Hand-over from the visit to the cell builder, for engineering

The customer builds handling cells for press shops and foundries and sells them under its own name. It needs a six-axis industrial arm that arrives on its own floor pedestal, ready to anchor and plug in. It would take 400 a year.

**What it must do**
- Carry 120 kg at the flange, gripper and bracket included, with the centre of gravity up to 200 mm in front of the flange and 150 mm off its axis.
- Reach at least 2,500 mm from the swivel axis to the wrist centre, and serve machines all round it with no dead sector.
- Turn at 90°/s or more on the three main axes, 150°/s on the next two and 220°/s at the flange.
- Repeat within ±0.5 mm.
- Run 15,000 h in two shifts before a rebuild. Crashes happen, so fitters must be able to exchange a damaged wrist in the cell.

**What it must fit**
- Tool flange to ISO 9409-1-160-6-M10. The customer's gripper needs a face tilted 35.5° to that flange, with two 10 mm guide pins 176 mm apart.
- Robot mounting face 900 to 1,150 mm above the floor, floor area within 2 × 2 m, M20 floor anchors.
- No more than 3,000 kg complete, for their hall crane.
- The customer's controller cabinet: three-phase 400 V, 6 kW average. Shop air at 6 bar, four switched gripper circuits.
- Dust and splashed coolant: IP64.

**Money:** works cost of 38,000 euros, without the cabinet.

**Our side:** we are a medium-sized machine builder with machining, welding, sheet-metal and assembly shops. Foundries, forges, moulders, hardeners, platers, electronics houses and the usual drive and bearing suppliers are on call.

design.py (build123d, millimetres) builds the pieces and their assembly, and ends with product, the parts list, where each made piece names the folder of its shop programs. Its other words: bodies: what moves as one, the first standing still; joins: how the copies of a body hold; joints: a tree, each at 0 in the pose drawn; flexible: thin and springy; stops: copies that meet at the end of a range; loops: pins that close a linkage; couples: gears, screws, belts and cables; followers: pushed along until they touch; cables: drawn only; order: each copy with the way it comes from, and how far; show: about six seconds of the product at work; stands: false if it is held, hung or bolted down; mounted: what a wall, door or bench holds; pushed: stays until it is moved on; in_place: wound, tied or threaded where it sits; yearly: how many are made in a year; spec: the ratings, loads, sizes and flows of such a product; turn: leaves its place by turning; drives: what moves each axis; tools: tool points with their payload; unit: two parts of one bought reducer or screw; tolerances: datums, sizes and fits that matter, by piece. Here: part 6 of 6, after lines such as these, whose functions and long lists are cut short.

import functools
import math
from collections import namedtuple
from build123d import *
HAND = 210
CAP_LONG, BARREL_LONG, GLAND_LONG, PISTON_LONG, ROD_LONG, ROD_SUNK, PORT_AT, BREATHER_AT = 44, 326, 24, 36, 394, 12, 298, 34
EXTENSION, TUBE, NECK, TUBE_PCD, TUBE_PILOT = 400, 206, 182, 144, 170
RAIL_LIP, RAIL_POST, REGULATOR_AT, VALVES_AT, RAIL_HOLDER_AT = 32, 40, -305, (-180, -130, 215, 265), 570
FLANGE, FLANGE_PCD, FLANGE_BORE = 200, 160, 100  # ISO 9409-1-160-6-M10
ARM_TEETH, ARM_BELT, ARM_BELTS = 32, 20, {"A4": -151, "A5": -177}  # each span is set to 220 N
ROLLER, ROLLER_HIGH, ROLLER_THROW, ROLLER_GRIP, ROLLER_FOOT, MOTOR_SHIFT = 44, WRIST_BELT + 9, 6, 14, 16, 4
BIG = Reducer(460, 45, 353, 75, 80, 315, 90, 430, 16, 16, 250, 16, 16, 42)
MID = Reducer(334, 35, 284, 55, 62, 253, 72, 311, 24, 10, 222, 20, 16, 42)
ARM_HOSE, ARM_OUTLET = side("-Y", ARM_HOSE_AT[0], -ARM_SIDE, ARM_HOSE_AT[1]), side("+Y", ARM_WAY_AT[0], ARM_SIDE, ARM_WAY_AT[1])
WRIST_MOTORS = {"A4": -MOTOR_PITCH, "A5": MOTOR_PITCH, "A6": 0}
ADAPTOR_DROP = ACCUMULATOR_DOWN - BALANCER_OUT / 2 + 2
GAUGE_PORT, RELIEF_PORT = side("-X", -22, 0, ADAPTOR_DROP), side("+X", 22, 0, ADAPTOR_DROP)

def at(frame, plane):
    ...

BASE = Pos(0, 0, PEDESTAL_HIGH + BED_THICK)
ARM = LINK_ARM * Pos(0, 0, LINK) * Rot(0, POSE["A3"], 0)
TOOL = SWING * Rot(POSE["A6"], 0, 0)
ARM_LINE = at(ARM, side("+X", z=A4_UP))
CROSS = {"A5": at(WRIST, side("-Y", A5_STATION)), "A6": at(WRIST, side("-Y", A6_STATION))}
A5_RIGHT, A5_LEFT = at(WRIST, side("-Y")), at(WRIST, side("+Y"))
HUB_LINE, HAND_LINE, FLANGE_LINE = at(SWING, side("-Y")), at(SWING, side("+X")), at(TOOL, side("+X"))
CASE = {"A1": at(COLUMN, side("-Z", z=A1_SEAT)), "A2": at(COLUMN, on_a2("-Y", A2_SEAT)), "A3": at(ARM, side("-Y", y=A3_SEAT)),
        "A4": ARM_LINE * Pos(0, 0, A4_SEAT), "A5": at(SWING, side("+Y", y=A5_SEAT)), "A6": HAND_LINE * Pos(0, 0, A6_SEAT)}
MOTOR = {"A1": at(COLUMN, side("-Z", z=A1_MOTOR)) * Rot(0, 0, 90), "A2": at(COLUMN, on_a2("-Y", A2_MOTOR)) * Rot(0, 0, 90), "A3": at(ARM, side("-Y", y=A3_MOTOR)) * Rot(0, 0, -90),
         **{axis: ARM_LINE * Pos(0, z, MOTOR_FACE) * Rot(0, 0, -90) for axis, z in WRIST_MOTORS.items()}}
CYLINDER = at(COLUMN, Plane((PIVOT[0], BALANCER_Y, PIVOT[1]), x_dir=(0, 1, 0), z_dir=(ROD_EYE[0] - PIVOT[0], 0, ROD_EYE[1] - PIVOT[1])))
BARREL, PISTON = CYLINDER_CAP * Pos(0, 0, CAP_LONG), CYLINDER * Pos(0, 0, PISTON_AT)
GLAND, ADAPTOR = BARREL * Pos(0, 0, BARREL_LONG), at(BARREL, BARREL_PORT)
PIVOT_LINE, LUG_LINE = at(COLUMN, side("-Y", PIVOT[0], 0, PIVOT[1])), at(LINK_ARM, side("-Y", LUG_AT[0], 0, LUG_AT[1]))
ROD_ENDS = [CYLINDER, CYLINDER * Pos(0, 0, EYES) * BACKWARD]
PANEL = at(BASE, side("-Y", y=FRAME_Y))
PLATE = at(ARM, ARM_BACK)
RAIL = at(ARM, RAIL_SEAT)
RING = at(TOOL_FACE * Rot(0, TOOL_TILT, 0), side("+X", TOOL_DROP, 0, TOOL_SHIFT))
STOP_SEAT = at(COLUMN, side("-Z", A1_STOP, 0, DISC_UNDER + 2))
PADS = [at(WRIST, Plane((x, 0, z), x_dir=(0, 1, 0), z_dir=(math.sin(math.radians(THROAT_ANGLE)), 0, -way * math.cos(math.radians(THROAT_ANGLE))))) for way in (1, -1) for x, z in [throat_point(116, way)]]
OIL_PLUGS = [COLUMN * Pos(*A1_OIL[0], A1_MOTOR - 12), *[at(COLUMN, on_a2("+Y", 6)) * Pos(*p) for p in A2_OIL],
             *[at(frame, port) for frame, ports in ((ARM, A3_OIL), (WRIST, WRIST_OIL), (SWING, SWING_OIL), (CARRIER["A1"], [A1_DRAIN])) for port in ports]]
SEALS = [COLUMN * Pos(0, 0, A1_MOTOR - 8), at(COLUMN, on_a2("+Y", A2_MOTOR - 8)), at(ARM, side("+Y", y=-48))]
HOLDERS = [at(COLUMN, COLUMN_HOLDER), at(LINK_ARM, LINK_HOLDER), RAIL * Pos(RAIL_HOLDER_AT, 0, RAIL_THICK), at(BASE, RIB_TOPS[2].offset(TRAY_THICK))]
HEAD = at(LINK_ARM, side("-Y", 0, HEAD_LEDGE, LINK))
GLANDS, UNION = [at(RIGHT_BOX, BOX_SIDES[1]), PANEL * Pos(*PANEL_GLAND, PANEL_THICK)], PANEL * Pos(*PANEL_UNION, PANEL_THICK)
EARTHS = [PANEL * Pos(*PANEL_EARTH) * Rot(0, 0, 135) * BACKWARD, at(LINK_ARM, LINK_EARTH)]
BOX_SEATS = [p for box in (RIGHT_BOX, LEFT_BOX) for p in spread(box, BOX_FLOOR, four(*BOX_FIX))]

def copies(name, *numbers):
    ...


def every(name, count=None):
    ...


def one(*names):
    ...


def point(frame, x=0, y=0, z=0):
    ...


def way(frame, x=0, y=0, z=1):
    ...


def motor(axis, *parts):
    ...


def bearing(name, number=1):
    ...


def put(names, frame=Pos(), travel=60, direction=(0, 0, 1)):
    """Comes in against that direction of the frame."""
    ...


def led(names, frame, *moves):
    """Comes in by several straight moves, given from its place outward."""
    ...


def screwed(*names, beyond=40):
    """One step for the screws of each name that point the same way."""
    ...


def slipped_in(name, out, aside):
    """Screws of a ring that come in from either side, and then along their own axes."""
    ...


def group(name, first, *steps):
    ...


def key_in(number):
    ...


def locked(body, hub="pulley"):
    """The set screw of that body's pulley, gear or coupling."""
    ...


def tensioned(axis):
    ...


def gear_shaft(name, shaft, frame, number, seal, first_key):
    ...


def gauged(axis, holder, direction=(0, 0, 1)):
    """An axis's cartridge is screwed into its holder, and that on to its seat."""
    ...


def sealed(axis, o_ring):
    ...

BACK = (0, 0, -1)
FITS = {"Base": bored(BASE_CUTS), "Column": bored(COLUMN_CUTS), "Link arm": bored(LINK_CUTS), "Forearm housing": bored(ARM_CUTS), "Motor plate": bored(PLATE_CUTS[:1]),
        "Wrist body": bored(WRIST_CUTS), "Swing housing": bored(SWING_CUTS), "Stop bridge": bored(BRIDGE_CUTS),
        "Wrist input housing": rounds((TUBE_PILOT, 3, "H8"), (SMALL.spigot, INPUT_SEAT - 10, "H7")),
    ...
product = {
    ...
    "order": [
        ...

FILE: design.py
        # The inserts are run in on a stud driver, whose collar stops them just under the seat, with high-strength thread lock; it cures before the carrier goes on.
        group("link arm", "Link arm", put(every("A2 thread insert", BIG.carrier_screws), CASE["A2"], 100, BACK), put("Earth lug-2", EARTHS[1]), *screwed("Earth screw"),
              put("@A2 reducer", CASE["A2"], 100, BACK), *screwed("A2 carrier screw")),
        put("@link arm", CASE["A2"], 300), *screwed("A2 case screw"),
        put("Shaft seal-2", SEALS[1], 220), put(motor("A2"), MOTOR["A2"], 260, BACK), *screwed("A2 motor screw"),
        group("piston", "Piston rod", put("Rod O-ring", CYLINDER, 60, BACK), put("Piston", CYLINDER, 60, BACK), put("Piston seal", CYLINDER, 60, BACK), {"put": one("Piston guide band"), "in_place": "opened"},
              *screwed("Piston screw, thread lock")),
        group("gland", "Cylinder gland", put("Rod seal", CYLINDER, 60, BACK), {"put": one("Rod guide band"), "in_place": "opened"}, put("Rod wiper", CYLINDER), put("Cylinder O-ring-2", CYLINDER, 60, BACK)),
        *[group(f"rod end {k}", one(f"Rod end-{k}", f"Rod end ball-{k}"), put(f"Rod end nut-{k}", end)) for k, end in enumerate(ROD_ENDS, 1)],
        group("cap", "Cylinder cap", put("Cylinder O-ring-1", CYLINDER)),
        group("counterbalance", "Cylinder barrel", put("@piston", CYLINDER, 600, BACK), put("@cap", CYLINDER, 60, BACK), *screwed("Cylinder screw"), put("@gland", CYLINDER, 260), *screwed("Gland screw"),
              put("Filling coupling", ADAPTOR, 60, BACK), put("Accumulator elbow", ADAPTOR), put("Accumulator clamp", CYLINDER, 260, BACK), put("Accumulator", CYLINDER, 340, BACK),
              put("Pressure gauge", at(ADAPTOR, GAUGE_PORT)), put("Relief valve", at(ADAPTOR, RELIEF_PORT)), put("Breather", ADAPTOR), put("@rod end 1", CYLINDER, 60, BACK), put("@rod end 2", CYLINDER)),
        {**put("@counterbalance", PIVOT_LINE, 300), "turn": {"at": point(CYLINDER), "axis": way(CYLINDER, 1, 0, 0), "angle": 10}},
        put("Rod pin", PIVOT_LINE, 160), *screwed("Rod pin screw, thread lock"), put("Pivot end plate-1", PIVOT_LINE), screwed("Pivot screw, thread lock")[0],
        sealed("A3", "Elbow O-ring"),
        group("A4 pulley", "A4 pulley", put("Pulley retainer", ARM_LINE), put(bearing("3909"), ARM_LINE)), group("A5 pulley", "A5 pulley", put(bearing("61810"), ARM_LINE, 90), put(bearing("3907"), ARM_LINE)),
        group("forearm", "Forearm housing", put("Shaft seal-3", CASE["A3"], 120), put("@A3 reducer", CASE["A3"], 280), *screwed("A3 case screw"), put(copies("Buffer", 5, 6), CASE["A3"]), *screwed("A3 buffer screw"),
              put("@A4 pulley", PLATE, 160), *screwed("Pulley retainer screw, thread lock", beyond=140), put("Arm belt-1", PLATE, 100), put("@A5 pulley", PLATE, 120), put("Arm belt-2", PLATE),
              put(one("Plate pin", "Plate diamond pin"), PLATE), put(copies("Oil plug", 4, 5), OIL_PLUGS[3]), *gauged("A3", "A3 gauge holder", (0, -1, 0)),
              put(one("Port cap-1", "Forearm cable insert"), at(ARM, ARM_OUTLET)), put("Conduit fitting", CASE["A3"])),
        put("@forearm", CASE["A3"], 100, BACK), put(every("A3 carrier washer", MID.carrier_screws), HEAD), *screwed("A3 carrier screw"), put(motor("A3"), MOTOR["A3"], 100, BACK), *screwed("A3 motor screw"),
        gear_shaft("A6 input", "Long gear shaft-2", HAND_LINE, 5, 3, 11), sealed("A5", "Wrist O-ring-2"), sealed("A6", "Flange O-ring"),
        group("hand", "Swing housing", put("@A6 input", HAND_LINE, 160), put("Bearing shim-5", HAND_LINE, 80), put("Bearing retainer-3", HAND_LINE, 80), *screwed("Pinion retainer screw, thread lock"),
              put("@A6 reducer", HAND_LINE), *screwed("A6 case screw"), put("Tool flange", HAND_LINE), *screwed("A6 carrier screw"), put("@A5 reducer", CASE["A5"]), *screwed("A5 case screw"),
              *[put(f"Oil plug-{k}", OIL_PLUGS[k - 1]) for k in (8, 9)], *gauged("A6", "Wrist gauge holder-2")),
        # Seal and needle bearing are pressed into the A5 shaft with a mandrel. The A6 shaft goes through them from behind, with its keyseat taped, and then takes its gear.
        group("A6 shaft", "A6 drive shaft", put("Inner steady bush-2", ARM_LINE, 900, BACK), put("Inner steady bush-1", ARM_LINE, 500, BACK)),
        group("A5 shaft", "A5 drive shaft", put("A6 rod seal", ARM_LINE), put("Needle bearing", ARM_LINE),
              put(bearing("6305", 2), ARM_LINE, 90), put(bearing("6305", 1), ARM_LINE), put("Gear shim-1", ARM_LINE), key_in(4), put("Mitre gear-1", ARM_LINE), locked("A5 shaft", hub="gear"),
              put("@A6 shaft", ARM_LINE, 1400, BACK), put("Short thrust sleeve", ARM_LINE, 150), put("Inner gear shim", ARM_LINE, 120), key_in(6), put("Inner mitre gear", ARM_LINE, 120), locked("A6 shaft", hub="gear"),
              put("Thrust sleeve", ARM_LINE, 90), put(bearing("6002"), ARM_LINE)),
        group("A4 shaft", "A4 drive shaft", key_in(1), key_in(2)),
        gear_shaft("A5 cross shaft", "Long gear shaft-1", CROSS["A5"], 2, 1, 7), gear_shaft("A6 cross shaft", "Short gear shaft", CROSS["A6"], 3, 2, 9),
        group("trunnion", "Trunnion", put("Trunnion seal", HUB_LINE)),
        # The 6202 is pressed on to its shaft by the inner ring, and then into the hollow pulley shaft by the outer ring, both on the bench.
        group("A5 input shaft", "A5 input shaft", put(bearing("6202"), HUB_LINE)),
        group("A6 pulley shaft", "A6 pulley shaft", put(bearing("6305", 8), HUB_LINE, 90, BACK), put("Seal sleeve", HUB_LINE, 90, BACK), put("@trunnion", HUB_LINE, 110, BACK),
              put("Bearing shim-4", HUB_LINE, 90, BACK), put(bearing("6305", 7), HUB_LINE, 60, BACK),
              put("Gear shim-4", HUB_LINE, 60, BACK), key_in(13), put("Mitre gear-4", HUB_LINE, 60, BACK), locked("A6 pulley shaft", hub="gear"), put("A5 input seal", HUB_LINE), put("@A5 input shaft", HUB_LINE, 220)),
        sealed("A4", "Wrist O-ring-1"),
        group("wrist input", "Wrist input housing", put("@A4 reducer", ARM_LINE, 90), *screwed("A4 case screw"), put("A5 tube seal", ARM_LINE)),
        group("wrist", "Wrist body", put("Wrist buffer-1", PADS[0]), put("Wrist buffer-2", PADS[1]), *[put(f"Oil plug-{k}", OIL_PLUGS[k - 1]) for k in (6, 7)],
              put("@A5 shaft", ARM_LINE, 260, BACK), put("@A5 cross shaft", A5_RIGHT, 120), put("@A6 cross shaft", A5_RIGHT, 160),
              put(copies("Bearing shim", 2, 3), A5_RIGHT), put(every("Bearing retainer", 2), A5_RIGHT), *screwed("Retainer screw, thread lock"), put("Port cap-2", A5_LEFT),
              put("@hand", HAND_LINE, 260), put("A5 cap", A5_LEFT), *screwed("A5 carrier screw"),
              put("@A6 pulley shaft", A5_RIGHT, 220), *screwed("Trunnion screw"), put(bearing("61820"), A5_RIGHT, 70), *screwed("Cap screw"), put("Hub cap", A5_LEFT),
              key_in(14), put("Cross pulley-2", A5_RIGHT), locked("A6 cross shaft"), put("A6 belt", A5_RIGHT), *tensioned("A6"),
              put("Cross pulley-1", A5_RIGHT), locked("A5 cross shaft"), put("A5 belt", A5_RIGHT), put("A5 input pulley", A5_RIGHT), locked("A5 input"), put("Roller spacer", A5_RIGHT), *tensioned("A5"),
              put("Zeroing cartridge-5", A5_RIGHT), put("Belt cover", A5_RIGHT), *screwed("Cover screw"),
              put("Bearing shim-1", ARM_LINE, 1260, BACK), put("@wrist input", ARM_LINE, 1260, BACK), *screwed("A4 carrier screw"), *gauged("A4", "Wrist gauge holder-1"),
              put("Outer steady bush-2", ARM_LINE, 900, BACK), put("Outer steady bush-1", ARM_LINE, 500, BACK), put("@A4 shaft", ARM_LINE, 1240, BACK), key_in(3), key_in(5),
              put("Forearm extension", ARM_LINE, 1140, BACK), *screwed("Input housing screw", beyond=EXTENSION)),
        # The wrist, with its extension and shafts, is the exchange unit: it plugs in, and its screws are reached from outside.
        put("@wrist", ARM_LINE, 800), *slipped_in("Extension screw", 38, Vector(way(ARM_LINE, 1, 0, 0)) * 500),
        put("Motor plate", PLATE), *screwed("Motor plate screw"),
        *[group(f"{axis} motor", motor(axis), put(f"{axis} motor pulley", ARM_LINE), locked(f"{axis} rotor")) for axis in ARM_BELTS],
        group("A6 motor", motor("A6"), put("Coupling", ARM_LINE, 90), locked("A6 shaft", hub="coupling")),
        # The A4 and A5 motors go in at the slack end of their slots and are drawn outward; the belts are guided on and gauged through the A6 motor's bore.
        *[led(f"@{axis} motor", ARM_LINE, (0, -math.copysign(MOTOR_SHIFT, WRIST_MOTORS[axis]), 0), (0, 0, -100)) for axis in ARM_BELTS],
        put(every("Wrist motor screw")[:8], PLATE, 70), put("@A6 motor", PLATE, 340), put(every("Wrist motor screw")[8:], PLATE, 70),
        put("Box bracket", PLATE, 300), *screwed("Bracket screw"), put("Terminal box", PLATE), *screwed("Terminal box screw"), put("Tool cable insert", PLATE, 160), put("Terminal box lid", PLATE), *screwed("Terminal lid screw"),
        put("Valve rail", RAIL), *screwed("Rail screw, thread lock"), put(one("Pressure regulator", "Hose holder-3") + every("Solenoid valve", len(VALVES_AT)), RAIL), *screwed("Valve screw", "Rail holder screw"),
        led("Lock nut-2", RAIL, (0, 0, -14), (0, -160, 0)), led("Lock nut-3", RAIL, (0, 0, -14), (0, 160, 0)),
        put("Hose holder-2", HOLDERS[1]), *screwed("Link holder screw"),
        group("panel", "Connector panel", put("Earth lug-1", EARTHS[0]), *screwed("Earth stud"), put("Lock nut-1", PANEL)),
        put("@panel", PANEL), *screwed("Panel screw"), put(one("Resolver box", "Junction box", "Data socket"), PANEL), put(every("Box washer", len(BOX_SEATS)), PANEL), *screwed("Box screw"),
        put("Power socket", BASE, 60, (-1, 0, 0)), *screwed("Socket screw"),
        put("Cable gland-1", GLANDS[0]), put(one("Cable gland-2", "Air union", "Resolver lead insert", "Motor cable insert"), PANEL, 80),
        put(every("Standoff", 4) + one("Terminal strip"), PANEL, 80), put("Resolver board", PANEL), *screwed("Board screw", "Strip screw"), put(every("Box lid", 2), PANEL), *screwed("Lid screw"),
        put("Right shroud", BASE, 700, (1, 0, 0)), put("Left shroud", BASE, 700, (-1, 0, 0)), *screwed("Shroud screw"), put("Stop pin", STOP_SEAT), *screwed("A1 stop screw"),
        group("tool bracket", "Tool plate", put(every("Tool web", 2), FLANGE_LINE), put("Hose stay", FLANGE_LINE)), put("Tool pin", FLANGE_LINE), put("@tool bracket", FLANGE_LINE), *screwed("Tool screw"),
        put("Tool ring", RING), *screwed("Tool ring screw"), put(every("Guide pin", 2), RING)],
    "show": [{"move": {"A1": -30, "A2": 70, "A3": -25, "A5": -40}, "seconds": 1.5},
             {"move": {"A1": -30, "A2": 25, "A3": -50, "A5": 25, "A6": 90}, "seconds": 1},
             {"move": {"A1": -125, "A2": 45, "A3": -60, "A4": 120, "A5": 40, "A6": -120}, "seconds": 1.8},
             {"move": {"A1": 0, "A2": 0, "A3": 0, "A4": 0, "A5": 0, "A6": 0}, "seconds": 2}],
    "stands": False,
    "mounted": every("Foot plate", 2),  # on twelve M20 floor anchors
    "tolerances": {name: {"general": "ISO 2768-mK", "features": features} for name, features in FITS.items()},
    "spec": {"grams": 2570000, "volts": 400, "watts": 6000, "ip": 64, "mates": [["Tool flange-1", f"PCD {FLANGE_PCD}"]],
             "loads": [{"on": "Tool flange-1", "newtons": 1200, "way": [0, 0, -1], "at": point(TOOL, HAND)}, {"in": "Cylinder barrel-1", "bar": 210}],
             "flows": [{"of": "hydraulic oil", "bar": 210, "in": point(BARREL, 0, -26, PORT_AT), "out": point(ADAPTOR, 0, -100, ADAPTOR_DROP), "bore": 4}]}}
